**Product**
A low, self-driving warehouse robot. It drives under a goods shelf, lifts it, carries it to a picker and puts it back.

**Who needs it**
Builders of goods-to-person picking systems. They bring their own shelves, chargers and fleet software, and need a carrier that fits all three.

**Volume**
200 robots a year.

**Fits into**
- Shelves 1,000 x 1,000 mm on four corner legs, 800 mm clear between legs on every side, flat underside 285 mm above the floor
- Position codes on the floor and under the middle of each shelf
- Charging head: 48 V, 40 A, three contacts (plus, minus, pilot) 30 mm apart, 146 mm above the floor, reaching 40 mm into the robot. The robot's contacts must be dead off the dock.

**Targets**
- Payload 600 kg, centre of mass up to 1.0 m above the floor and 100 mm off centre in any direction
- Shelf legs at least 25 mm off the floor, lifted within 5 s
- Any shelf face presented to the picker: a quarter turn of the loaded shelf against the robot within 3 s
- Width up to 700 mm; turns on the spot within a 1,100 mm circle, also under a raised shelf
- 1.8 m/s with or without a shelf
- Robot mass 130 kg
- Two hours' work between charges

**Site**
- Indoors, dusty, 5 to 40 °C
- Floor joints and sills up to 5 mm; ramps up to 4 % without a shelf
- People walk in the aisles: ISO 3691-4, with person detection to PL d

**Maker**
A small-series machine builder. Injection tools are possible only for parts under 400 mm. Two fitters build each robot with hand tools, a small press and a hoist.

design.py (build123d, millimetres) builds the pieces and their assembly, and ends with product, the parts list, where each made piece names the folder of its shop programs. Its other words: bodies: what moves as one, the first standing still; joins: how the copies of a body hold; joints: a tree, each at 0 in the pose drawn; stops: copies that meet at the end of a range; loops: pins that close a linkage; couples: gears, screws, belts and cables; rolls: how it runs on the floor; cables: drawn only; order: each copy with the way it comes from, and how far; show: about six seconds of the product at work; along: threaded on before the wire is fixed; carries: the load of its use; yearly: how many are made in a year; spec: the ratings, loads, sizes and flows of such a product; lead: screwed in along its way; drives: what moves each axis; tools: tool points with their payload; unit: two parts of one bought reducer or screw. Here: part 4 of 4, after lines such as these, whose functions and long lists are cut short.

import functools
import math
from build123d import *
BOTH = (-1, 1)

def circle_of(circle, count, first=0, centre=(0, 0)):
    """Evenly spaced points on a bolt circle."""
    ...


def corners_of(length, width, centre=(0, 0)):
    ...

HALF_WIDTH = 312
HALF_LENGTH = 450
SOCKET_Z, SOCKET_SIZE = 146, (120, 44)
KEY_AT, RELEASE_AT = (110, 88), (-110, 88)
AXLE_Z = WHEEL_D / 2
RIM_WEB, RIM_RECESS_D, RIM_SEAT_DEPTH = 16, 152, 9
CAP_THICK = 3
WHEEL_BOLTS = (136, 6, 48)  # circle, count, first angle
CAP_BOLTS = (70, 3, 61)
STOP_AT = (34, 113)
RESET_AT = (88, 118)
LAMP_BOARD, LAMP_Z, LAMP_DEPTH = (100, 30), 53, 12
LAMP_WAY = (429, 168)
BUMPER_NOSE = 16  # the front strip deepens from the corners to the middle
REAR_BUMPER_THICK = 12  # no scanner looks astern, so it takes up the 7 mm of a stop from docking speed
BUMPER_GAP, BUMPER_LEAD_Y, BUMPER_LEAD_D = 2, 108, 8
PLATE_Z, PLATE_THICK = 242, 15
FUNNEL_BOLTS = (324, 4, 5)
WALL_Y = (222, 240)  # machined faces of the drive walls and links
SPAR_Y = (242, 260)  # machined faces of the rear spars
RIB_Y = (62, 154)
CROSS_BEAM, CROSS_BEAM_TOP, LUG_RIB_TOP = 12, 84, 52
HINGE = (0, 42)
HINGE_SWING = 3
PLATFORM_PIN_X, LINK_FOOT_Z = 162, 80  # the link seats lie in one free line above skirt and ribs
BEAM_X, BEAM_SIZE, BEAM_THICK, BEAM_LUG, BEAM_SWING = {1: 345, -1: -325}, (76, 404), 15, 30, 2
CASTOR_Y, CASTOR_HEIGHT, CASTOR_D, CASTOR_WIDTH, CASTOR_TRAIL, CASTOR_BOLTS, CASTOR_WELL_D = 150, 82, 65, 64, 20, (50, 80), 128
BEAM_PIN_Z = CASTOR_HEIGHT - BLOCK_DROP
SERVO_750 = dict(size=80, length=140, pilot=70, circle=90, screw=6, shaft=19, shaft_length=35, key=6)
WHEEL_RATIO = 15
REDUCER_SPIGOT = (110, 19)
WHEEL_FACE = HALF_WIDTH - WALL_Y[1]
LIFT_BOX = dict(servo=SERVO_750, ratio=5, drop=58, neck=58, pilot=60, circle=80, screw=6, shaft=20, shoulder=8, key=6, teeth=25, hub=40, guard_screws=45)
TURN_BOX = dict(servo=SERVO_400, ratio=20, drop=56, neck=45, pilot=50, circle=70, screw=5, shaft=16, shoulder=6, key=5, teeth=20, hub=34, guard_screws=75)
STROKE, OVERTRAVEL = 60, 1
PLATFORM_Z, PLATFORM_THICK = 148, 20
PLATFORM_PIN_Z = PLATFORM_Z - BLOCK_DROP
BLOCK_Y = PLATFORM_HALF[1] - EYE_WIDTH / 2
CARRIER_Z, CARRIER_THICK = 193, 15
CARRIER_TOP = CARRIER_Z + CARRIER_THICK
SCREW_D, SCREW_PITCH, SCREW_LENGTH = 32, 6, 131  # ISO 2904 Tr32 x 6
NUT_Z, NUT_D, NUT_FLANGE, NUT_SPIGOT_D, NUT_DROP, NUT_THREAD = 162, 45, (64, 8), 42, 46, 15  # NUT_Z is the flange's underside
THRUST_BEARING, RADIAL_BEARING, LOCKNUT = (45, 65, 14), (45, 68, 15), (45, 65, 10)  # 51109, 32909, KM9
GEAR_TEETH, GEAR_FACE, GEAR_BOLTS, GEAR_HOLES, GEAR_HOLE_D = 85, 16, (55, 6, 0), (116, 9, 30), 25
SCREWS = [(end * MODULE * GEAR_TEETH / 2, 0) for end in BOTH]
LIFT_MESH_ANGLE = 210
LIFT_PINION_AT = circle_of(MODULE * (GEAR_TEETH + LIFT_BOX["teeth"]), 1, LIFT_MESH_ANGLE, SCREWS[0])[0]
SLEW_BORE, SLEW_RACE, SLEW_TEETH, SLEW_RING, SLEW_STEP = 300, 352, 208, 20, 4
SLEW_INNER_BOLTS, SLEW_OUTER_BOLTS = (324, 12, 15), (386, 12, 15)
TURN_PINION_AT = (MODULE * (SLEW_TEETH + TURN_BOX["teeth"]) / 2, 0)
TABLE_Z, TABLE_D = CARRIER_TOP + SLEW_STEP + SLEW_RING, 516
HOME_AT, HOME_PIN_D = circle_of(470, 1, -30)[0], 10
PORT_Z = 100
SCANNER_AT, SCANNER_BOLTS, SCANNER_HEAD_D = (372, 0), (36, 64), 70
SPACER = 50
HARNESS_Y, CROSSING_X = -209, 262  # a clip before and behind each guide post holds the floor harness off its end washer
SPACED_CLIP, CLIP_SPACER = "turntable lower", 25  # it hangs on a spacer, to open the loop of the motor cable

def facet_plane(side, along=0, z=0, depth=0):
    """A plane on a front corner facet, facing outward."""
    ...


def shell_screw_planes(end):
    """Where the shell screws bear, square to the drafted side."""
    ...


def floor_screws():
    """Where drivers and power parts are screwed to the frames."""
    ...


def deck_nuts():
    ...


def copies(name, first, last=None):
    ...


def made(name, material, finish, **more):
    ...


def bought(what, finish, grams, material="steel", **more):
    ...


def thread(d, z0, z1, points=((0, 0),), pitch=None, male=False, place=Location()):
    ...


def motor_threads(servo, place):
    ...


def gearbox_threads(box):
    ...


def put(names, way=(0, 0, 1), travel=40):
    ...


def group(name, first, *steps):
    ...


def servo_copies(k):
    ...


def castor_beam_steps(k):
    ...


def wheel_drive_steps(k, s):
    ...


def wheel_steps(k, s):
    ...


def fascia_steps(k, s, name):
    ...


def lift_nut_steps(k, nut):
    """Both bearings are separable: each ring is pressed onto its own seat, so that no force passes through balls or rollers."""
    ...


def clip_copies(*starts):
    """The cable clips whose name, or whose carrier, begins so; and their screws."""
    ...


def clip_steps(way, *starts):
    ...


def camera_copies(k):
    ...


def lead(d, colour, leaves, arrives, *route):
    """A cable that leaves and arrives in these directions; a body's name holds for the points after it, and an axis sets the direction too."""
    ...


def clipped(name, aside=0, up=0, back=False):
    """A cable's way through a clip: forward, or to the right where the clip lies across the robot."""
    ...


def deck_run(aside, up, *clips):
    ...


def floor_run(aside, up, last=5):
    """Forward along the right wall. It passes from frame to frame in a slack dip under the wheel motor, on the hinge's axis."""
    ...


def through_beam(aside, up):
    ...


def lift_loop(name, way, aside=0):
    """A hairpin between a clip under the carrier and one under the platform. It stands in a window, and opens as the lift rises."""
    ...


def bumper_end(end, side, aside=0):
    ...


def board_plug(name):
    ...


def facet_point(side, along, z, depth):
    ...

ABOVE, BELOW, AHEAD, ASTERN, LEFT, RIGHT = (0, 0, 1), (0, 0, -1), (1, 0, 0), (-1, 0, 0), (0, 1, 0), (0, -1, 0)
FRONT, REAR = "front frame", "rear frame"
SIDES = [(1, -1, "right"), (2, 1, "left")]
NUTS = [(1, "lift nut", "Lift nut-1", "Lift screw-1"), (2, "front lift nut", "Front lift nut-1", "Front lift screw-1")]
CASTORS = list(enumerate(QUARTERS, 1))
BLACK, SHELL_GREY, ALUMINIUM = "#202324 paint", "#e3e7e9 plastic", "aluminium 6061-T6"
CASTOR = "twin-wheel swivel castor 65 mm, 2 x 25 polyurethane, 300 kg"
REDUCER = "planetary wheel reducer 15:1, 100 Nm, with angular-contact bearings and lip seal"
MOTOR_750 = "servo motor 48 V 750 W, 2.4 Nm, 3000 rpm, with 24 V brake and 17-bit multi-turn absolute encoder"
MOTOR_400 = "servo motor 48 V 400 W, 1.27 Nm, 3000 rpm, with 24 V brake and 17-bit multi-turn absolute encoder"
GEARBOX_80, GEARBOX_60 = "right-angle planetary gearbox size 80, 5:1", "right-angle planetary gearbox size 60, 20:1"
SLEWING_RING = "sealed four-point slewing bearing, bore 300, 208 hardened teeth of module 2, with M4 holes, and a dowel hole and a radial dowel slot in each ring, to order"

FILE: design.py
CAMERA, SOCKET = "code camera 24 V 4 W with ring light", "charging contact block 60 V 40 A with pilot contact and potted side leads"
LIFT_KEYWAY, TURN_KEYWAY = (*circle_of(2, 1, LIFT_MESH_ANGLE)[0], 0), (*circle_of(2, 1, 180 / TURN_BOX["teeth"])[0], 0)
TURN_MOTOR = [f"Turntable {part}-1" for part in ("stator", "brake", "encoder", "rotor")]
PADS = copies("Cross pad", 1, 2) + copies("Side pad", 1, 2) + copies("Corner pad", 1, 4)
LOCKNUT_THREAD = thread(NUT_D, -NUT_DROP, NUT_THREAD - NUT_DROP, pitch=1.5, male=True)
PAYLOAD = 600
FOLLOWS_FLOOR = {"holds_by": "load"}

product = {
    "name": "Shelf-lifting warehouse robot",
    "yearly": 200,
    "pieces": {
        **made("Front frame", "aluminium A356", BLACK), **made("Rear frame", "aluminium A356", BLACK),
        **made("Front shell", "ABS", SHELL_GREY), **made("Rear shell", "ABS", SHELL_GREY),
        **made("Left fascia", "ABS", "#202324 plastic"), **made("Right fascia", "ABS", "#202324 plastic"), **made("Wheel arch", "ABS", "#303637 plastic"),
        **made("Light lens", "acrylic", "#5a62e6 plastic"),
        **made("Wheel rim", ALUMINIUM, BLACK), **made("Tyre", "TPU", "#3c4143 rubber"), **made("Hub cap", "aluminium 5052-H32", BLACK),
        **made("Top plate", ALUMINIUM, "#858e8f paint"), **made("Funnel disc", "aluminium 3003-H14", "#bcc3c6 paint"),
        **made("Cross pad", "rubber NBR", "#687072 rubber"), **made("Side pad", "rubber NBR", "#687072 rubber"), **made("Corner pad", "rubber NBR", "#687072 rubber"),
        **made("Pivot block", ALUMINIUM, "aluminium"), **made("Link", ALUMINIUM, "aluminium"), **made("Swing beam", "structural steel S355", "zinc steel"),
        **made("Pivot pin", "alloy steel 42CrMo4", "blackened steel"), **made("Beam pin", "alloy steel 42CrMo4", "blackened steel"), **made("Hinge pin", "alloy steel 42CrMo4", "blackened steel"),
        **made("Platform", ALUMINIUM, "aluminium"), **made("Carrier", ALUMINIUM, "aluminium", threads=thread(8, CARRIER_THICK, 0, [HOME_AT], pitch=1)),
        **made("Turntable ring", ALUMINIUM, BLACK), **made("Lift guard", ALUMINIUM, "aluminium"), **made("Turntable guard", ALUMINIUM, "aluminium"),
        **made("Guide sleeve", "steel C45", "blackened steel"), **made("Guide post", "alloy steel 42CrMo4", "chrome"), **made("End washer", "structural steel S355", "zinc steel"),
        **made("Lift screw", "steel C45", "blackened steel"), **made("Front lift screw", "steel C45", "blackened steel"), **made("Nut housing", "steel C45", "blackened steel"),
        **made("Lift nut", "phosphor bronze", "bronze", threads=LOCKNUT_THREAD), **made("Front lift nut", "phosphor bronze", "bronze", threads=LOCKNUT_THREAD), **made("Grease cup", "PP", "black plastic"),
        **made("Lift gear", "alloy steel 42CrMo4", "blackened steel"), **made("Lift pinion", "alloy steel 42CrMo4", "blackened steel"), **made("Turntable pinion", "alloy steel 42CrMo4", "blackened steel"),
        **made("Socket panel", "steel DC01", "zinc steel"),
        **made("Lift flag", "steel DC01", "zinc steel"), **made("Battery tray", "steel DC01", "zinc steel"), **made("Battery strap", "steel DC01", "zinc steel"),
        **made("Electronics deck", "aluminium 5052-H32", "aluminium"), **made("Slot liner", "aluminium 5052-H32", "#777e7e paint"),
        **made("Control board", "FR4", "green plastic"), **made("Lamp board", "FR4", "green plastic"),
        "Castor plate": bought(CASTOR, "zinc steel", 380),
        "Castor fork": bought(CASTOR, "zinc steel", 340),
        "Castor wheel": bought(CASTOR, "#3c4143 rubber", 380),
        "Reducer carrier": bought(REDUCER, "blackened steel", 3100, threads=motor_threads(SERVO_750, Pos(0, 0, -REDUCER_SPIGOT[1]))),
        "Reducer ring": bought(REDUCER, "blackened steel", 2300, threads=thread(6, WHEEL_FACE - RIM_WEB, WHEEL_FACE - RIM_WEB - 12, circle_of(*WHEEL_BOLTS))
                               + thread(4, WHEEL_FACE - CAP_THICK, WHEEL_FACE - CAP_THICK - 10, circle_of(*CAP_BOLTS))),
        "Reducer sun": bought(REDUCER, "steel", 210),
        "Reducer bearing": bought(REDUCER, "steel", 290),
        "Reducer seal": bought(REDUCER, "black rubber", 40, "rubber NBR"),
        "Servo stator": bought(MOTOR_750, "aluminium", 1600, "aluminium"),
        "Servo brake": bought(MOTOR_750, "black paint", 750),
        "Servo encoder": bought(MOTOR_750, "black plastic", 120, "PBT-GF30"),
        "Servo rotor": bought(MOTOR_750, "steel", 930),
        "Turntable stator": bought(MOTOR_400, "aluminium", 850, "aluminium"),
        "Turntable brake": bought(MOTOR_400, "black paint", 420),
        "Turntable encoder": bought(MOTOR_400, "black plastic", 90, "PBT-GF30"),
        "Turntable rotor": bought(MOTOR_400, "steel", 430),
        "Lift gearbox": bought(GEARBOX_80, "aluminium", 3200, "aluminium", threads=gearbox_threads(LIFT_BOX)),
        "Lift gearbox input": bought(GEARBOX_80, "steel", 170),
        "Lift gearbox shaft": bought(GEARBOX_80, "steel", 430),
        "Turntable gearbox": bought(GEARBOX_60, "aluminium", 1570, "aluminium", threads=gearbox_threads(TURN_BOX)),
        "Turntable gearbox input": bought(GEARBOX_60, "steel", 70),
        "Turntable gearbox shaft": bought(GEARBOX_60, "steel", 260),
        "Slewing inner ring": bought(SLEWING_RING, "steel", 4000, threads=thread(4, SLEW_RING, SLEW_RING - 10, circle_of(*FUNNEL_BOLTS))),
        "Slewing gear ring": bought(SLEWING_RING, "steel", 5600, threads=thread(8, SLEW_STEP + SLEW_RING, SLEW_STEP, circle_of(*SLEW_OUTER_BOLTS))),
        "Thrust bearing seat": bought("thrust ball bearing 51109", "steel", 95),
        "Thrust bearing runner": bought("thrust ball bearing 51109", "steel", 50),
        "Nut bearing outer ring": bought("tapered roller bearing 32909", "steel", 55),
        "Nut bearing inner ring": bought("tapered roller bearing 32909", "steel", 130),
        "Locknut": bought("self-locking bearing nut KM9, M45x1.5", "blackened steel", 115, threads=thread(NUT_D, 0, -LOCKNUT[2], pitch=1.5)),
        "Pivot bush": bought("flanged PTFE-lined bush 20x23x16.5", "bronze", 17, "bronze"),
        "Guide bush": bought("PTFE-lined wrapped bush 25x28x25", "bronze", 24, "bronze"),
        "Circlip": bought("circlip DIN 471 20x1.2", "blackened steel", 1.4, "spring steel", flexible=True),
        "Hinge bush": bought("flanged PTFE-lined bush 16x18x12", "bronze", 6, "bronze"),
        "Hinge circlip": bought("circlip DIN 471 16x1", "blackened steel", 0.8, "spring steel", flexible=True),
        "Eye bolt": bought("lifting eye bolt DIN 580 M8", "zinc steel", 55, threads=thread(8, 0, -13, male=True)),
        "Grease nipple": bought("grease nipple DIN 71412 A M6", "zinc steel", 3, threads=thread(6, 0, -5.5, male=True)),
        "Stud washer": {"bought": "ISO7089 M16"},
        "Stud nut": {"bought": "ISO4035 M16x1.5"},
        "Slewing dowel": {"bought": "ISO2338 8x24"},
        "Limiter dowel": {"bought": "ISO2338 12x36"},
        "Home dowel": {"bought": "ISO2338 10x10"},
        "Funnel spacer": bought("round spacer 4.2x9x8", "aluminium", 1, "aluminium"),
        "Deck spacer": bought("hexagon spacer M5x50, male and female", "zinc steel", 21, threads=thread(5, 0, -12, male=True) + thread(5, SPACER, SPACER - 12)),
        "Clip spacer": bought("hexagon spacer M4x25, male and female", "zinc steel", 8, threads=thread(4, 0, -10, male=True) + thread(4, CLIP_SPACER, CLIP_SPACER - 10)),
        "Deck nut": {"bought": "CLINCH M4"},
        "Tray nut": {"bought": "CLINCH M4"},
        "Panel nut": {"bought": "CLINCH M4"},
        "Standoff": {"bought": "STANDOFF M3x10"},
        "Battery": bought("LiFePO4 battery pack 48 V 24 Ah with protection board (BMS) on CAN, thermistor, fuse and pull handle", "#27476e paint", 11500, "aluminium"),
        "Foam strip": bought("self-adhesive foam tape 20x3", "black rubber", 3, "foam"),
        "Large cable clip": bought("nylon P-clip 13 mm", "black plastic", 1.2, "PA6"),
        "Small cable clip": bought("nylon P-clip 6 mm", "black plastic", 0.7, "PA6"),
        "Charging socket": bought(SOCKET, "black plastic", 90, "PA6-GF30 V0"),
        "Charging contact": bought(SOCKET, "copper", 15, "copper"),
        "Key switch": bought("key switch 16 mm, 60 V 1 A", "chrome", 30, "zinc", threads=thread(16, 0, -12, pitch=1, male=True)),
        "Release socket": bought("panel socket 16 mm, 24 V 2 A", "chrome", 12, "zinc", threads=thread(16, 0, -12, pitch=1, male=True)),
        "Stop button": bought("emergency stop switch 22 mm, two opening contacts, 24 V 3 A", "#ee4438 plastic", 35, "PA6", threads=thread(22, 0, -36, pitch=1, male=True)),
        "Reset button": bought("push switch 16 mm, 24 V 1 A", "black plastic", 12, "PA6", threads=thread(16, 0, -22, pitch=1, male=True)),
        "Stop button nut": bought("panel nut M22x1", "black plastic", 2, "PA6", threads=thread(22, 0, -4, pitch=1)),
        "Switch nut": bought("panel nut M16x1", "zinc steel", 4, threads=thread(16, 0, -4, pitch=1)),
        "Bumper strip": bought("self-adhesive safety contact strip 12 high, shaped to order from 12 to 16 deep, 24 V, four wires", "black rubber", 45, "rubber EPDM"),
        "Rear bumper strip": bought("self-adhesive safety contact strip 12x12, 24 V, four wires", "black rubber", 40, "rubber EPDM"),
        "Camera": bought(CAMERA, "black paint", 150, "aluminium"),
        "Camera ring": bought(CAMERA, "#17a866 plastic", 10, "PC"),
        "Camera diffuser": bought(CAMERA, "white plastic", 8, "PC"),
        "Servo driver": bought("two-axis servo driver 48 V, 2 x 25 A, 60 A peak, with CAN, 24 V logic supply, two-channel STO, encoder echo, brake chopper, brake outputs and release input", "dark grey paint", 620, "aluminium"),
        "Fuse block": bought("fuse block 58 V with 60 A and 5 A fuses and return bar", "#b8362c plastic", 140, "PBT-GF30 V0"),
        "Contactor": bought("DC contactor 48 V 100 A with mirror contact, coil 24 V 3 W with suppressor", "black plastic", 260, "PBT-GF30 V0"),
        "Inertial sensor": bought("six-axis inertial sensor 5 V with CAN", "#c8561e paint", 45, "aluminium"),
        "Converter": bought("DC converter 48 V to 24 V, 6 A, with two inputs through blocking diodes", "aluminium", 290, "aluminium"),
        "Safety relay": bought("configurable safety relay 24 V 4 W, PL d: two-channel inputs, speed and position monitor, instant, delayed and six field-select outputs, manual and automatic reset", "yellow plastic", 190, "PC V0"),
        "Precharge resistor": bought("aluminium-cased resistor 150 ohm 25 W", "aluminium", 30, "aluminium"),
        "Brake resistor": bought("aluminium-cased brake resistor 2 ohm 100 W, 3 kJ a pulse, with thermostat (opens at 90 C) and thermal fuse", "aluminium", 240, "aluminium"),
        "Charge relay": bought("DC relay 60 V 50 A, normally open, coil 24 V 2 W", "black plastic", 120, "PBT-GF30 V0"),
        "Dock fuse": bought("covered fuse holder 58 V with 5 A fuse", "black plastic", 20, "PBT-GF30 V0"),
        "Computer": bought("industrial computer 24 V 12 W with Wi-Fi", "dark grey paint", 600, "aluminium"),
        "Laser scanner": bought("safety laser scanner 24 V 6 W, IEC 61496 type 3, 270 degrees, 5 m protective field, eight field sets on three pairs of select inputs, two OSSD outputs", "black plastic", 600, "PC",
                                threads=thread(5, 0, 9, corners_of(*SCANNER_BOLTS))),
        "Fan": bought("fan 40x40x10, 24 V 1.2 W", "black plastic", 17, "PBT-GF30"),

        "Antenna": bought("Wi-Fi stub antenna with M4 stud", "black plastic", 15, "ABS", threads=thread(4, 0, -7, male=True)),
        "Lift sensor": bought("inductive block sensor 24 V, NPN, output drop under 0.5 V at 16 mA", "#e08a1e plastic", 20, "PBT-GF30"),
        "Home sensor": bought("inductive sensor M8x1 for steel, 24 V, NPN", "chrome", 16, "brass", threads=thread(8, 22, -22, pitch=1, male=True)),
        "Sensor nut": bought("sensor locknut M8x1", "chrome", 2, "brass", threads=thread(8, 0, -4, pitch=1)),
        **{name: {"bought": size} for name, size in {
            "Beam screw": "ISO7380 M8x30", "Castor screw": "ISO7380 M8x20", "Reducer screw": "ISO4762 M8x25", "Servo screw": "ISO4762 M6x20", "Arch screw": "ISO7380 M5x16",
            "Keeper screw": "ISO7380 M5x16", "Cup screw": "ISO4762 M4x12", "Scanner screw": "ISO7380 M5x10", "Panel screw": "ISO7380 M4x10",
            "Guide screw": "ISO4762 M6x20", "Guard screw": "ISO10642 M4x30", "Clip screw": "ISO4762 M4x10", "Jack screw": "ISO4026 M8x16",
            "Block screw": "ISO4762 M8x25", "Sleeve screw": "ISO4762 M6x20", "Housing screw": "ISO10642 M5x20", "Gear screw": "ISO4762 M4x18", "Set screw": "ISO4026 M4x8",
            "Lift gearbox screw": "ISO4762 M6x25", "End screw": "ISO7380 M8x20", "Flag screw": "ISO4762 M4x12", "Sensor screw": "ISO4762 M3x20",
            "Turntable gearbox screw": "ISO4762 M5x20", "Turntable motor screw": "ISO4762 M5x20", "Slewing screw": "ISO4762 M8x25", "Ring screw": "ISO10642 M8x25",
            "Camera screw": "ISO4762 M4x12", "Floor screw": "ISO4762 M4x12", "Board screw": "ISO4762 M3x8", "Deck screw": "ISO4762 M4x10", "Fan screw": "ISO4762 M4x16",
            "Post screw": "ISO4762 M5x16", "Liner screw": "ISO7380 M5x10", "Lamp screw": "TAPPING 2.9x9.5", "Fascia screw": "ISO7380 M5x16", "Socket screw": "ISO7380 M4x12",
            "Funnel screw": "ISO7380 M4x16", "Wheel screw": "ISO4762 M6x16", "Hub cap screw": "ISO10642 M4x10", "Plate screw": "ISO4762 M8x16"}.items()},
        "Shell screw": {"bought": "ISO7380 M5x12", "finish": "zinc steel"},
    },
    "bodies": {
        FRONT: ["Front frame-1"],
        REAR: ["Rear frame-1", "Rear shell-1", "Beam pin-1", "Circlip-1", "Battery tray-1", "Battery-1", "Socket panel-1", "Charging socket-1", "Charge relay-1", "Dock fuse-1", "Key switch-1", "Release socket-1",
               *copies("Switch nut", 3, 4), *copies("Hinge bush", 1, 4), *copies("Charging contact", 1, 3), *copies("Post screw", 3, 6), *copies("Shell screw", 1, 4), *copies("Floor screw", 23, 26),
               *(f"{name}-{k}" for name in ("Pivot bush", "Tray nut", "Panel nut", "Panel screw", "Socket screw", "Battery strap", "Foam strip", "Rear bumper strip", "Eye bolt", "Limiter dowel") for k in (1, 2)),
               *sum(clip_copies(REAR), [])],
        **{f"{side} link": [f"Link-{k}", *(f"{part}-{k + n}" for part in ("Pivot pin", "Keeper screw") for n in (0, 2))] for k, _, side in SIDES},
        "platform": ["Platform-1", "Lift gearbox-1", *servo_copies(3)[:3], *copies("Servo screw", 9, 12), *copies("Cup screw", 1, 4),
                     *(f"{name}-{k}" for name in ("Nut housing", "Thrust bearing seat", "Nut bearing outer ring", "Grease cup") for k in (1, 2)),
                     *copies("Pivot block", 1, 4), *copies("Pivot bush", 3, 6), *copies("Block screw", 1, 8), *copies("Guide sleeve", 1, 4), *copies("Guide bush", 1, 8),
                     *copies("Sleeve screw", 1, 16), *copies("Housing screw", 1, 8), *copies("Lift gearbox screw", 1, 4), *copies("Lift sensor", 1, 2), *copies("Sensor screw", 1, 4),
                     "Lift guard-1", *copies("Guard screw", 1, 2), "Clip spacer-1", *sum(clip_copies("platform"), [])],
        **{body: [nut, *(f"{name}-{k}" for name in ("Lift gear", "Locknut", "Thrust bearing runner", "Nut bearing inner ring")), *copies("Gear screw", 6 * k - 5, 6 * k)] for k, body, nut, _ in NUTS},
        "lift pinion": ["Lift gearbox shaft-1", "Lift pinion-1", "Set screw-1"],
        "lift rotor": ["Servo rotor-3", "Lift gearbox input-1"],
        "carrier": ["Carrier-1", "Lift screw-1", "Front lift screw-1", "Lift flag-1", "Turntable gearbox-1", "Slewing inner ring-1", "Home sensor-1", "Sensor nut-1", "Funnel disc-1", *TURN_MOTOR[:3], *camera_copies(2),
                    *copies("Guide post", 1, 4), *copies("Guide screw", 1, 24), *copies("End washer", 1, 4), *copies("End screw", 1, 4), *copies("Flag screw", 1, 2), *copies("Turntable gearbox screw", 1, 4),
                    *copies("Turntable motor screw", 1, 4), *copies("Slewing screw", 1, 12), *copies("Funnel spacer", 1, 4), *copies("Funnel screw", 1, 4), *copies("Camera screw", 5, 8),
                    "Turntable guard-1", *copies("Guard screw", 3, 4), *(f"{name}-{k}" for name in ("Stud washer", "Stud nut", "Grease nipple", "Slewing dowel") for k in (1, 2)), *sum(clip_copies("carrier"), [])],
        "turntable": ["Slewing gear ring-1", "Turntable ring-1", "Home dowel-1", "Top plate-1", *PADS, *copies("Slewing dowel", 3, 4), *copies("Ring screw", 1, 12), *copies("Plate screw", 1, 8)],
        "turntable pinion": ["Turntable gearbox shaft-1", "Turntable pinion-1", "Set screw-2"],
        "turntable rotor": ["Turntable rotor-1", "Turntable gearbox input-1"],
        **{f"{side} wheel": [f"Reducer ring-{k}", f"Wheel rim-{k}", f"Tyre-{k}", f"Hub cap-{k}", f"Jack screw-{k}", *copies("Wheel screw", 6 * k - 5, 6 * k), *copies("Hub cap screw", 3 * k - 2, 3 * k)] for k, _, side in SIDES},
        **{f"{side} rotor": [f"Servo rotor-{k}", f"Reducer sun-{k}"] for k, _, side in SIDES},
        **{f"beam {k}": [f"Swing beam-{k}", *copies("Pivot block", 3 + 2 * k, 4 + 2 * k), *copies("Pivot bush", 5 + 2 * k, 6 + 2 * k), *copies("Beam screw", 4 * k - 3, 4 * k),
                         *copies("Castor plate", 2 * k - 1, 2 * k), *copies("Castor screw", 8 * k - 7, 8 * k)] for k in (1, 2)},
        **{f"castor {k}": [f"Castor fork-{k}"] for k, _ in CASTORS},
        **{f"castor wheel {k}": [f"Castor wheel-{k}"] for k, _ in CASTORS},
    },
    "joins": [
        *[[bush, "Rear frame-1", "press"] for bush in copies("Pivot bush", 1, 2) + copies("Hinge bush", 1, 4)],
        *[[f"Pivot bush-{k + 2}", f"Pivot block-{k}", "press"] for k in range(1, 9)],
        *[[name, "Rear frame-1", "press"] for name in copies("Limiter dowel", 1, 2)],
        *[[f"Guide bush-{k}", f"Guide sleeve-{(k + 1) // 2}", "press"] for k in range(1, 9)],
        *[[f"{ring}-{k}", f"Nut housing-{k}", "press"] for k in (1, 2) for ring in ("Thrust bearing seat", "Nut bearing outer ring")],
        *[[f"{ring}-{k}", nut, "press"] for k, _, nut, _ in NUTS for ring in ("Thrust bearing runner", "Nut bearing inner ring")],
        *[[name, "Carrier-1", "press"] for name in copies("Slewing dowel", 1, 2)],
        *[[name, "Turntable ring-1", "press"] for name in ["Home dowel-1", *copies("Slewing dowel", 3, 4)]],
        *[[name, "Charging socket-1", "press"] for name in copies("Charging contact", 1, 3)],  # the block is sold with its contacts moulded in
        *[[name, "Electronics deck-1", "press"] for name in copies("Deck nut", 1, len(deck_nuts())) + copies("Standoff", 1, 4)],
        *[[nut, "Battery tray-1", "press"] for nut in copies("Tray nut", 1, 2)],
        *[[nut, "Socket panel-1", "press"] for nut in copies("Panel nut", 1, 2)],
        *[[f"Tyre-{k}", f"Wheel rim-{k}", "overmould"] for k in (1, 2)],
        *[[name, "Top plate-1", "glue"] for name in PADS],
        *[[name, "Battery-1", "glue"] for name in copies("Foam strip", 1, 2)],
        ["Light lens-1", "Right fascia-1", "glue"], ["Light lens-2", "Left fascia-1", "glue"],
        ["Foam strip-3", "Slot liner-1", "glue"],
        ["Bumper strip-1", "Right fascia-1", "glue"], ["Bumper strip-2", "Left fascia-1", "glue"],
        *[[name, "Rear frame-1", "glue"] for name in copies("Rear bumper strip", 1, 2)],
    ],
    "joints": [
        *[{"name": f"{side} {part}", "type": "hinge", "on": FRONT, "moves": f"{side} {part}", "at": [0, s * WALL_Y[1], AXLE_Z], "axis": LEFT} for _, s, side in SIDES for part in ("wheel", "rotor")],
        {"name": "frame hinge", "type": "hinge", "on": FRONT, "moves": REAR, "at": [HINGE[0], 0, HINGE[1]], "axis": LEFT, "range": [-HINGE_SWING, HINGE_SWING], **FOLLOWS_FLOOR},
        {"name": "platform pin", "type": "hinge", "on": FRONT, "moves": "platform", "at": [PLATFORM_PIN_X, 0, PLATFORM_PIN_Z], "axis": LEFT},
        *[{"name": f"{side} link", "type": "hinge", "on": REAR, "moves": f"{side} link", "at": [-PLATFORM_PIN_X, s * SPAR_Y[0], LINK_FOOT_Z], "axis": LEFT} for _, s, side in SIDES],
        {"name": "lift", "type": "slide", "on": "platform", "moves": "carrier", "at": [0, 0, CARRIER_Z], "axis": ABOVE, "range": [0, STROKE]},  # sleeves and end washers stop it 1 mm beyond
        *[{"name": body, "type": "hinge", "on": "platform", "moves": body, "at": [*SCREWS[k - 1], NUT_Z], "axis": ABOVE} for k, body, _, _ in NUTS],
        {"name": "lift pinion", "type": "hinge", "on": "platform", "moves": "lift pinion", "at": [*LIFT_PINION_AT, PLATFORM_Z], "axis": ABOVE},
        {"name": "lift rotor", "type": "hinge", "on": "platform", "moves": "lift rotor", "at": [*LIFT_PINION_AT, PLATFORM_Z - LIFT_BOX["drop"]], "axis": LEFT},
        {"name": "turntable", "type": "hinge", "on": "carrier", "moves": "turntable", "at": [0, 0, TABLE_Z], "axis": ABOVE},
        {"name": "turntable pinion", "type": "hinge", "on": "carrier", "moves": "turntable pinion", "at": [*TURN_PINION_AT, CARRIER_Z], "axis": ABOVE},
        {"name": "turntable rotor", "type": "hinge", "on": "carrier", "moves": "turntable rotor", "at": [*TURN_PINION_AT, CARRIER_Z - TURN_BOX["drop"]], "axis": LEFT},
        *[{"name": f"beam {k}", "type": "hinge", "on": frame, "moves": f"beam {k}", "at": [BEAM_X[end], 0, BEAM_PIN_Z], "axis": AHEAD, "range": [-BEAM_SWING, BEAM_SWING], **FOLLOWS_FLOOR}
          for k, end, frame in ((1, -1, REAR), (2, 1, FRONT))],
        *[{"name": f"castor {k}", "type": "hinge", "on": f"beam {(k + 1) // 2}", "moves": f"castor {k}", "at": [BEAM_X[end], s * CASTOR_Y, CASTOR_HEIGHT], "axis": ABOVE} for k, (end, s) in CASTORS],
        *[{"name": f"castor wheel {k}", "type": "hinge", "on": f"castor {k}", "moves": f"castor wheel {k}", "at": [BEAM_X[end] - CASTOR_TRAIL, s * CASTOR_Y, CASTOR_D / 2], "axis": LEFT}
          for k, (end, s) in CASTORS],
    ],
    "stops": [
        *[{"joint": "frame hinge", "at": s * HINGE_SWING, "between": ["Front frame-1", "Limiter dowel-1"]} for s in BOTH],
        *[{"joint": f"beam {k}", "at": s * BEAM_SWING, "between": [f"Swing beam-{k}", frame]} for k, frame in ((1, "Rear frame-1"), (2, "Front frame-1")) for s in BOTH],
    ],
    "loops": [{"between": [f"{side} link", "platform"], "at": [-PLATFORM_PIN_X, s * BLOCK_Y, PLATFORM_PIN_Z], "axis": LEFT} for _, s, side in SIDES],
    "couples": [
        *[{"follows": f"{side} rotor", "drive": f"{side} wheel", "ratio": -WHEEL_RATIO, "between": [f"Reducer sun-{k}", f"Reducer ring-{k}"], "unit": True} for k, _, side in SIDES],
        {"follows": "lift nut", "drive": "lift", "ratio": -360 / SCREW_PITCH, "between": ["Lift nut-1", "Lift screw-1"]},
        {"follows": "front lift nut", "drive": "lift nut", "ratio": -1, "between": ["Lift gear-2", "Lift gear-1"]},
        {"follows": "front lift nut", "drive": "lift", "ratio": 360 / SCREW_PITCH, "between": ["Front lift nut-1", "Front lift screw-1"], "left": True},
        {"follows": "lift pinion", "drive": "lift nut", "ratio": -GEAR_TEETH / LIFT_BOX["teeth"], "between": ["Lift pinion-1", "Lift gear-1"]},
        {"follows": "lift rotor", "drive": "lift pinion", "ratio": LIFT_BOX["ratio"], "between": ["Lift gearbox input-1", "Lift gearbox shaft-1"], "unit": True},
        {"follows": "turntable pinion", "drive": "turntable", "ratio": -SLEW_TEETH / TURN_BOX["teeth"], "between": ["Turntable pinion-1", "Slewing gear ring-1"]},
        {"follows": "turntable rotor", "drive": "turntable pinion", "ratio": TURN_BOX["ratio"], "between": ["Turntable gearbox input-1", "Turntable gearbox shaft-1"], "unit": True},
    ],
    "drives": [
        *[{"joint": f"{side} wheel", "by": [f"Servo stator-{k}", f"Servo rotor-{k}"], "rated": 32, "peak": 80, "speed": 1200, "brake": True} for k, _, side in SIDES],
        {"joint": "lift", "by": ["Servo stator-3", "Servo rotor-3"], "rated": 9000, "peak": 18000, "speed": 17.5, "brake": True},
        {"joint": "turntable", "by": ["Turntable stator-1", "Turntable rotor-1"], "rated": 150, "peak": 400, "speed": 86, "brake": True},
    ],
    "tools": [{"on": "Top plate-1", "at": [0, 0, PLATE_Z + PLATE_THICK], "payload_kg": PAYLOAD}],
    "rolls": {"along": AHEAD, "wheels": [[f"{side} wheel", f"Tyre-{k}"] for k, _, side in SIDES] + [[f"castor wheel {k}", f"Castor wheel-{k}"] for k, _ in CASTORS]},
    "carries": [{"on": ["Top plate-1"], "newtons": round(9.81 * PAYLOAD)}],
    # Rails
    #   48 V, 60 A fused, in single cores of 10 mm2: battery (woken by the key switch) > fuse block > contactor > right driver > left driver; minus returns by the fuse block's bar.
    #     The precharge resistor bridges the contactor, which closes 3 s after the key. The left driver's chopper feeds the brake resistor.
    #   48 V, 40 A, in single cores of 6 mm2: rear contacts > charge relay > battery. The board closes the relay only while the pilot contact is docked, and the BMS asks for charge or is asleep.
    #   48 V, 5 A fused: fuse block > converter's first input; rear contacts > dock fuse > its second input. The inputs' diodes keep the contacts dead off the dock.
    #     With a flat pack the dock, started at its own button, feeds the board; the board closes the relay, and the charging voltage wakes the BMS.
    #   24 V, 6 A (4 A used): converter > safety relay (> scanner, contactor, drivers' logic, brakes) and > control board (> computer > cameras; sensors, lamps, fan, charge relay).
    #   5 V and 3.3 V are made on the board.
    # Right driver: right wheel and lift. Left driver: left wheel and turntable. Each motor has an orange cable (phases, 60 A peak, and 24 V brake) and a green one (encoder).
    #   The cables that cross the lift are high-flex chain cables: for bends of 5 diameters to the turntable motor, of 4 to the upper camera.
    # Yellow cables: the scanner's two OSSD outputs, stop buttons, front and rear bumper strips, reset buttons and the contactor's mirror contact go to the safety relay.
    #   Its cable to the drivers holds quick stop, two STO channels, logic and brake supply, and the wheel encoders' echo, by which it watches the speed.
    #   A stop is of category 1: the motors brake, and at standstill, or after 2.5 s, the relay opens STO, contactor and brake supply. Logic and encoders stay alive.
    #   With a shelf the drives keep to 1.8 m/s, and to 0.5 m/s2, 0.25 sideways, and 1 m/s2 in a stop. The robot turns to face its way, and reverses only to dock, at 0.1 m/s.
    #   A second cable to the scanner holds three antivalent pairs, by which the relay selects the field from the wheel speeds: 0.3 m long up to 0.3 m/s, 0.9 m up to 1 m/s, 2.8 m above, round for a spin.
    #     Each is as wide as the robot with the lift down, so that it passes between a shelf's legs, and as wide as the shelf otherwise; the lift encoder's echo and the lower lift sensor must agree on that.
    #     The board pulls that sensor's output up to 24 V for the relay's input, which is high while the lift is raised.
    #     After a scanner stop the robot starts again once the field has been clear for 2 s; stop buttons and strips need the reset button.
    #   The brake resistor's thermostat lies in series with the contactor's coil, and its thermal fuse in series with its winding: a shorted chopper drops the contactor, and the mirror contact latches the stop.
    # 24 V at the release socket opens the two wheel brakes of a dead robot.
    # Lift sensors, home sensor and pilot contact go to inputs of the control board; drivers, battery, inertial sensor and computer share its CAN bus (violet).
    "cables": [
        # Charging and key
        lead(5, "red", LEFT, RIGHT, REAR, (-418, 45, 150), (-418, 86, 112), (-412, 24, 72)),
        lead(5, "red", RIGHT, RIGHT, REAR, (-412, -24, 70), (-418, -84, 104), (-416, -158, 141)),
        lead(5, "black", RIGHT, RIGHT, REAR, (-416, -45, 151), (-416, -158, 151)),
        lead(2, "white", LEFT, RIGHT, REAR, (-418, 45, 138), (-417, 78, 112), (-412, 24, 84)),
        lead(3, "black", AHEAD, LEFT, REAR, (-400, *KEY_AT), (-388, 123, 87), (-402, 139, 89), (-417, 139, 112), (-415, 158, SOCKET_Z)),
        lead(3, "red", LEFT, LEFT, REAR, (-400, 24, 66), (-410, 86, 64)),
        lead(3, "red", AHEAD, BELOW, REAR, (-400, 96, 62), (-380, 78, 62), (-360, 42, 62), (-298, 38, 60), *through_beam(2.3, -2.3), (-227, -24, 58), (-233, -172, 67), *floor_run(-1.6, 3.6),
             (226, -216, 68), (240, -218, 96), (239, -244, 112), (222, -260, 114), (212, -262, PORT_Z)),
        # 48 V
        lead(6, "red", AHEAD, AHEAD, REAR, (-236, -127, 126), (-170, -124, 100), "platform", (-100, -96, 102), (-48, -74, 130), *clipped("battery", -3.1), FRONT, (60, -82, 126), (135, -122, 120), (197, -160, PORT_Z)),
        lead(6, "black", AHEAD, AHEAD, REAR, (-236, -118, 126), (-170, -116, 100), "platform", (-100, -88, 102), (-48, -60, 130), *clipped("battery", 3.1), FRONT, (60, -67, 126), (138, -114, 120), (197, -150, PORT_Z)),
        lead(6, "red", LEFT, LEFT, FRONT, (212, -132, PORT_Z), (212, -92, PORT_Z)),
        lead(4, "grey", ABOVE, RIGHT, FRONT, (212, -12, 64), (212, -52, PORT_Z)),
        *[lead(6, colour, ASTERN, ASTERN, FRONT, (197, y, PORT_Z), (130, y, PORT_Z)) for colour, y in (("red", -72), ("black", -136))],
        *[lead(d, colour, LEFT, LEFT, FRONT, (x, -32, z), (x, 32, z)) for d, colour, x, z in ((6, "red", 116, 88), (6, "black", 124, 88), (6, "yellow", 116, PORT_Z), (4, "violet", 124, PORT_Z))],
        lead(6, "grey", ABOVE, ASTERN, FRONT, (250, 274, 68), (248, 238, 102), (228, 170, 92), (180, 137, 88), (130, 135, 88)),
        lead(5, "red", AHEAD, BELOW, FRONT, (227, -160, PORT_Z), (248, -180, 106), (244, -241, 128), (226, -268, 122), (218, -274, PORT_Z)),
        # 24 V
        lead(5, "red", AHEAD, AHEAD, FRONT, (228, -274, 85), (254, -274, 85)),
        lead(5, "red", ABOVE, BELOW, FRONT, (186, -274, PORT_Z), (204, -266, 140), (250, -228, 158), (288, -176, 154), board_plug("supply")),
        # Motors and encoders
        *[lead(d, colour, AHEAD, AHEAD, FRONT, (54, s * y, AXLE_Z), (110, s * y, PORT_Z)) for s in BOTH for d, colour, y in ((8, "orange", 127), (5, "green", 95))],
        lead(8, "orange", AHEAD, AHEAD, "platform", (-126, 97, 90), (-83, 85, 100), (-50, 44, 128), *clipped("lift motor", -2.5), FRONT, (45, -51, 116), (110, -62, PORT_Z)),
        lead(5, "green", AHEAD, AHEAD, "platform", (-126, 129, 90), (-80, 112, 100), (-39, 59, 130), *clipped("lift motor", 4.1), FRONT, (57, -37, 112), (110, -48, PORT_Z)),
        lead(7, "orange", ASTERN, ASTERN, "carrier", (219, 124, 174), *lift_loop("turntable", -1, 2.8), (174, 108.5, 114), (180.5, 92, 109), FRONT, (174, 76, 103), Axis((158, 69, PORT_Z), ASTERN), (130, 69, PORT_Z)),
        lead(5, "green", ASTERN, ASTERN, "carrier", (219, 156, 174), *lift_loop("turntable", -1, -3.8), (179.5, 113, 114), (188.5, 91, 109), FRONT, (179.5, 69, 103), Axis((158, 60, PORT_Z), ASTERN), (130, 60, PORT_Z)),
        # CAN
        lead(4, "violet", AHEAD, BELOW, FRONT, (130, -98, PORT_Z), (180, -98, 116), (250, -94, 144), (282, -92, 150), board_plug("drivers")),
        lead(3, "violet", AHEAD, BELOW, FRONT, (230, 40, 60), (248, 24, 64), (252, -40, 92), (260, -70, 132), (284, -76, 146), board_plug("imu")),
        lead(5, "violet", ABOVE, AHEAD, FRONT, board_plug("computer"), (308, -42, 149), (292, 40, 146), (296, 80, 136), (318, 93, 132)),
        lead(4, "violet", AHEAD, BELOW, REAR, (-236, -142, 126), (-218, -152, 112), (-219, -182, 72), *floor_run(2.1, 0), (236, -203, 64), (252, -192, 90), (258, -188, 131), (300, -184, 146), board_plug("battery")),
        # Cameras, scanner and antenna
        lead(5, "blue", AHEAD, AHEAD, FRONT, (31, 0, 102), (55, -13, 100), (80, -37, 101), (120, -46, 116), (190, -42, 120), (255, -40, 123), (278, -6, 121), *clipped("deck 2", 2.7, 2.7, True), (293, 96, 126), (318, 114, 132)),
        lead(5, "blue", RIGHT, AHEAD, "carrier", (0, -31, 199), (2, -84, 195), (30, -115, 188), *lift_loop("camera", 1), (60, -96, 142), (84, -72, 141), FRONT, (190, -50, 134), (250, -44, 132), (269, -6, 128),
             *clipped("deck 2", -2.7, 2.7, True), (284, 112, 132), (318, 135, 132)),
        lead(5, "blue", ASTERN, AHEAD, FRONT, (327, 10, 132), (298, 42, 132), (318, 72, 132)),
        lead(3, "black", ASTERN, AHEAD, FRONT, (301, -202, 120), (286, -199, 126), (273, -184, 129), (270, -120, 116), *deck_run(-3.8, -2.5, 3, 2, 1), (285, 160, 125), (318, 156, 132)),
        # Sensors, lamps, fan, charge relay and brake release
        lead(3, "black", RIGHT, BELOW, "platform", (-104, -173, 175), (-81, -199, 173), *clipped("sensors", -1.6), (72, -189, 171), (119, -144, 172), (185, -141, 173), FRONT, (250, -136, 158), (284, -133, 148), board_plug("lift down")),
        lead(3, "black", RIGHT, BELOW, "platform", (-60, -173, 175), (-46, -187, 173), *clipped("sensors", 1.6), (70, -179, 171), (118, -140, 171), (186, -137, 172), FRONT, (250, -126, 158), (284, -119, 148), board_plug("lift up")),
        lead(3, "black", BELOW, BELOW, "carrier", (*HOME_AT, CARRIER_TOP - 22), FRONT, (204, -124, 134), (222, -144, 116), (248, -138, 122), (264, -112, 139), (285, -105, 144), board_plug("home")),
        lead(3, "black", ABOVE, LEFT, FRONT, board_plug("fan"), (324, -44, 153), (306, 40, 154), (304, 145, 148), (312, 168, 122), (314, 184, 116)),
        lead(3, "black", ABOVE, -facet_plane(-1).x_dir, FRONT, board_plug("right lamp"), (402, -156, 146), (426, -164, 114), (LAMP_WAY[0], -LAMP_WAY[1], 72), (429, -182, 55), facet_point(-1, 113, LAMP_Z, 11)),
        lead(3, "black", ABOVE, facet_plane(1).x_dir, FRONT, board_plug("left lamp"), (404, -68, 144), (424, -10, 126), (424, 130, 112), (428, 161, 94), (*LAMP_WAY, 72), (429, 182, 55), facet_point(1, 113, LAMP_Z, 11)),
        lead(4, "black", AHEAD, BELOW, REAR, (-387, -18, 66), (-361, -29, 66), (-301, -35, 69), *through_beam(2.3, 2.3), (-228, -24, 65), (-237, -173, 66), *floor_run(-2.1, 0),
             (240, -207, 62), (258, -194, 88), (267, -184, 130), (312, -179, 154), board_plug("charger")),
        lead(3, "black", AHEAD, AHEAD, REAR, (-414, *RELEASE_AT), (-392, -92, 82), (-364, -44, 68), (-298, -41, 65), *through_beam(-2.3, 2.3), (-232, -24, 66), (-226, -171, 74), *floor_run(1.6, 3.6, 3),
             (84, -190, 68), (88, -156, 86), (110, -136, 88)),
        # Stop circuit
        lead(4, "yellow", -facet_plane(-1).z_dir, BELOW, FRONT, facet_point(-1, *STOP_AT, 52), (327, -243, 126), (315, -256, 140), (314, -273, 129), (320, -268, PORT_Z)),
        lead(4, "yellow", -facet_plane(1).z_dir, BELOW, FRONT, facet_point(1, *STOP_AT, 52), (309, 240, 126), (282, 203, 123), *deck_run(0, -3.8, 1, 2, 3, 4), (285, -247, 125), (288, -264, PORT_Z)),
        lead(3, "yellow", -facet_plane(-1).z_dir, BELOW, FRONT, facet_point(-1, *RESET_AT, 38), (360, -210, 122), (322, -224, 126), (309, -254, 120), (308, -264, PORT_Z)),
        lead(3, "yellow", -facet_plane(1).z_dir, BELOW, FRONT, facet_point(1, *RESET_AT, 38), (340, 198, 134), (294, 178, 128), *deck_run(3.8, -2.5, 1, 2, 3, 4), (293, -247, 120), (298, -264, PORT_Z)),
        lead(5, "yellow", ASTERN, BELOW, FRONT, (327, -10, 132), (292, -16, 127), *deck_run(-2.5, 2.7, 3, 4), (274, -251, 124), (278, -268, PORT_Z)),
        lead(4, "yellow", ASTERN, BELOW, FRONT, (327, -15, 132), (295, -21, 127), *deck_run(2.5, 2.7, 3, 4), (280, -261, 131), (282, -282, PORT_Z)),
        lead(3, "yellow", ABOVE, BELOW, FRONT, board_plug("lift down"), (294, -162, 166), (280, -215, 168), (275, -272, 138), (275, -288, PORT_Z)),
        lead(4, "yellow", ABOVE, ASTERN, FRONT, (264, 274, 68), (263, 236, 97), (260, 190, 68), *clipped("floor crossing 1"), (CROSSING_X, RIB_Y[0], LUG_RIB_TOP + 10), *clipped("floor crossing 2"), (256, -60, 62), (236, -72, 66)),
        lead(3, "yellow", ASTERN, AHEAD, FRONT, bumper_end(1, 1), (434, 104, 49), (435, 80, 51), (438, 0, 49), (435, -80, 51), (434, -103, 49), bumper_end(1, -1, -1.6)),
        lead(3, "yellow", ASTERN, BELOW, FRONT, bumper_end(1, -1, 1.6), (432, -109, 51), (429, -BUMPER_LEAD_Y, 73), (424, -130, 96), (416, -186, 96), (385, -210, 92), (355, -246, 85), (342, -277, 101), (325, -286, 113), (312, -284, PORT_Z)),
        lead(3, "yellow", AHEAD, ASTERN, REAR, bumper_end(-1, 1), (-433, 105, 44), (-430, 88, 49), (-434, 56, 56), (-431, -56, 58), (-421, -98, 48), bumper_end(-1, -1, -1.6)),
        lead(3, "yellow", AHEAD, RIGHT, REAR, bumper_end(-1, -1, 1.6), (-408, -99, 42), (-366, -48, 63), (-300, -42, 60), *through_beam(-2.3, -2.3), (-233, -23, 60), (-235, -172, 60), *floor_run(0, -3.2),
             (236, -213, 55), (257, -215, 81), (263, -233, 94), (264, -254, 93)),
        lead(6, "yellow", LEFT, LEFT, FRONT, (276, -254, 93), (256, -219, 97), Axis((190, HARNESS_Y + 1, 90), ASTERN), Axis((146, HARNESS_Y + 1, 90), ASTERN), (121, -180, 94), (120, -140, 96)),
        lead(4, "yellow", ABOVE, ASTERN, FRONT, (262, -268, PORT_Z), (260, -244, 124), (256, -130, 112), (246, -84, 102), (227, -72, PORT_Z)),
        lead(4, "yellow", ABOVE, BELOW, FRONT, (268, -284, PORT_Z), (270, -270, 136), (274, -215, 164), (290, -164, 160), board_plug("relay")),
    ],
    # Screws in metal get medium thread locker; cables are laid as their ends come within reach. Neither is a step here
    "order": [
        {"put": ["Front frame-1"]},
        group("rear frame", "Rear frame-1", *[put([f"Pivot bush-{k}", f"Hinge bush-{3 - k}", f"Hinge bush-{5 - k}"], (0, -s, 0), 18) for k, s, _ in SIDES]),
        put("@rear frame", ASTERN, 170),
        *[step for k, s, _ in SIDES for step in ({"put": [f"Hinge pin-{k}"], "path": [[0, -57.5 * s, 0], [0, 0, 80]]}, put(f"Hinge circlip-{k}", (0, s, 0), 8), put(f"Limiter dowel-{k}", (0, s, 0), 95),
                                                 group(f"link {k}", f"Link-{k}", put(f"Pivot pin-{k}", (0, -s, 0)), put(f"Keeper screw-{k}", (0, -s, 0))), put(f"@link {k}", (0, -s, 0), 26))],
        put(copies("Eye bolt", 1, 4)),
        *castor_beam_steps(1), *castor_beam_steps(2),
        *wheel_drive_steps(1, -1), *wheel_drive_steps(2, 1), *wheel_steps(1, -1), *wheel_steps(2, 1),
        put(camera_copies(1), travel=120), put(copies("Camera screw", 1, 4)),
        put([*copies("Servo driver", 1, 2), "Fuse block-1", "Contactor-1", "Precharge resistor-1", "Brake resistor-1", "Charge relay-1", "Dock fuse-1", "Inertial sensor-1", "Converter-1", "Safety relay-1"], travel=160),
        put(copies("Floor screw", 1, len(floor_screws()))), *clip_steps(ABOVE, "floor"),
        group("lift", "Platform-1",
              *[step for k, (_, s) in CASTORS for step in (group(f"block {k}", f"Pivot block-{k}", put(f"Pivot bush-{k + 2}", (0, s, 0), 20)), put(f"@block {k}", BELOW),
                                                           put(copies("Block screw", 2 * k - 1, 2 * k)),
                                                           group(f"sleeve {k}", f"Guide sleeve-{k}", put(f"Guide bush-{2 * k - 1}", BELOW), put(f"Guide bush-{2 * k}")), put(f"@sleeve {k}", travel=70))],
              put(copies("Sleeve screw", 1, 16)),
              *[step for k, _, nut, _ in NUTS for step in lift_nut_steps(k, nut)],
              group("lift drive", ["Lift gearbox-1", "Lift gearbox input-1", "Lift gearbox shaft-1"], put("Lift pinion-1"), put("Set screw-1", LIFT_KEYWAY, 12),
                    put(servo_copies(3), LEFT), put(copies("Servo screw", 9, 12), LEFT, 25)),
              put("@lift drive", BELOW, 60), put(copies("Lift gearbox screw", 1, 4)), put("Lift gear-1"), put("Lift gear-2"), put(copies("Gear screw", 1, 12)),
              put(copies("Lift sensor", 1, 2)), put(copies("Sensor screw", 1, 4)), put("Lift guard-1"), put(copies("Guard screw", 1, 2)),
              *clip_steps(ABOVE, "sensors"), put("Clip spacer-1", BELOW), *clip_steps(BELOW, "battery", "lift motor", "turntable lower", "camera lower"),
              # The two collars are set level by the mesh of the gears: one tooth is 0.07 mm.
              *[{**put(screw, travel=132), "lead": -end * SCREW_PITCH, "at": [*SCREWS[k - 1], NUT_Z]} for (k, _, _, screw), end in zip(NUTS, BOTH)],
              put(copies("Grease cup", 1, 2), BELOW, 100), put(copies("Cup screw", 1, 4), BELOW),
              group("carrier", "Carrier-1", put("Lift flag-1", BELOW), put(copies("Flag screw", 1, 2), BELOW), *clip_steps(BELOW, "carrier"), put(copies("Slewing dowel", 1, 2)),
                    group("turntable drive", ["Turntable gearbox-1", "Turntable gearbox input-1", "Turntable gearbox shaft-1"], put("Turntable pinion-1"), put("Set screw-2", TURN_KEYWAY, 12),
                          put(TURN_MOTOR, LEFT), put(copies("Turntable motor screw", 1, 4), LEFT, 25)),
                    put("@turntable drive", BELOW, 60), put(copies("Turntable gearbox screw", 1, 4)),
                    put(["Slewing inner ring-1", "Slewing gear ring-1"]), put(copies("Slewing screw", 1, 12)), put("Home sensor-1"), put("Sensor nut-1"),
                    put(camera_copies(2)), put(copies("Camera screw", 5, 8)), put("Turntable guard-1"), put(copies("Guard screw", 3, 4))),
              put("@carrier", travel=160), put(copies("Guide post", 1, 4), travel=170), put(copies("Guide screw", 1, 24)),
              *[put(copies(name, 1, 2)) for name in ("Stud washer", "Stud nut", "Grease nipple")], put(copies("End washer", 1, 4), BELOW), put(copies("End screw", 1, 4), BELOW)),
        put("@lift", travel=200),
        *[put([f"{name}-{k + 2}", f"{name}-{k + 4}"], (0, s, 0)) for k, s, _ in SIDES for name in ("Pivot pin", "Keeper screw")],
        *fascia_steps(1, -1, "Right fascia-1"), *fascia_steps(2, 1, "Left fascia-1"), put(copies("Bumper strip", 1, 2), AHEAD), put(copies("Rear bumper strip", 1, 2), ASTERN),
        group("deck", "Electronics deck-1", put(copies("Deck nut", 1, len(deck_nuts())) + copies("Standoff", 1, 4), BELOW), put(["Control board-1", "Computer-1", "Laser scanner-1", "Fan-1", "Antenna-1"]),
              put(copies("Board screw", 1, 4) + copies("Deck screw", 1, 4) + copies("Fan screw", 1, 4)), put(copies("Scanner screw", 1, 4), BELOW), *clip_steps(ABOVE, "deck")),
        put("@deck", travel=160), put(copies("Post screw", 1, 2) + copies("Deck spacer", 1, 2)), put("Slot liner-1", travel=80), put(copies("Liner screw", 1, 2)), put("Foam strip-3"),
        group("tray", "Battery tray-1", put(copies("Tray nut", 1, 2), AHEAD)),
        put("@tray", travel=160), put("Battery-1", ASTERN, 240), put(copies("Foam strip", 1, 2)), put(copies("Battery strap", 1, 2), travel=120), put(copies("Post screw", 3, 6)),
        group("panel", "Socket panel-1", put(copies("Panel nut", 1, 2), AHEAD), put(["Charging socket-1", *copies("Charging contact", 1, 3)], ASTERN), put(copies("Socket screw", 1, 2), ASTERN),
              put(["Key switch-1", "Release socket-1"], ASTERN), put(copies("Switch nut", 3, 4), AHEAD)),
        put("@panel", ASTERN, 70), put(copies("Panel screw", 1, 2), ASTERN),
        put(copies("Funnel spacer", 1, 4)), put("Funnel disc-1"), put(copies("Funnel screw", 1, 4)),
        group("ring", "Turntable ring-1", put(["Home dowel-1", *copies("Slewing dowel", 3, 4)])), put("@ring"), put(copies("Ring screw", 1, 12)),
        put("Front shell-1", travel=200),
        group("plate", "Top plate-1", put(PADS)), put("@plate"), put(copies("Plate screw", 1, 8)),
        put("Rear shell-1", ASTERN, HALF_LENGTH),
        *[put(f"Shell screw-{k}", plane.z_dir, 20) for k, plane in enumerate(shell_screw_planes(-1) + shell_screw_planes(1), 1)],
    ],
    "show": [
        {"move": {"roll": 400}, "seconds": 1.2},
        {"move": {"lift": STROKE}, "seconds": 3.5},
        {"move": {"turntable": 90}, "seconds": 1.4},
        {"move": {"roll": 0, "turntable": 180}, "seconds": 1.5},
        {"move": {"lift": 0}, "seconds": 3.5},
    ],
    "spec": {"size": [2 * HALF_LENGTH + BUMPER_NOSE + REAR_BUMPER_THICK, 2 * HALF_WIDTH, 258], "grams": 130000, "volts": 48},
}
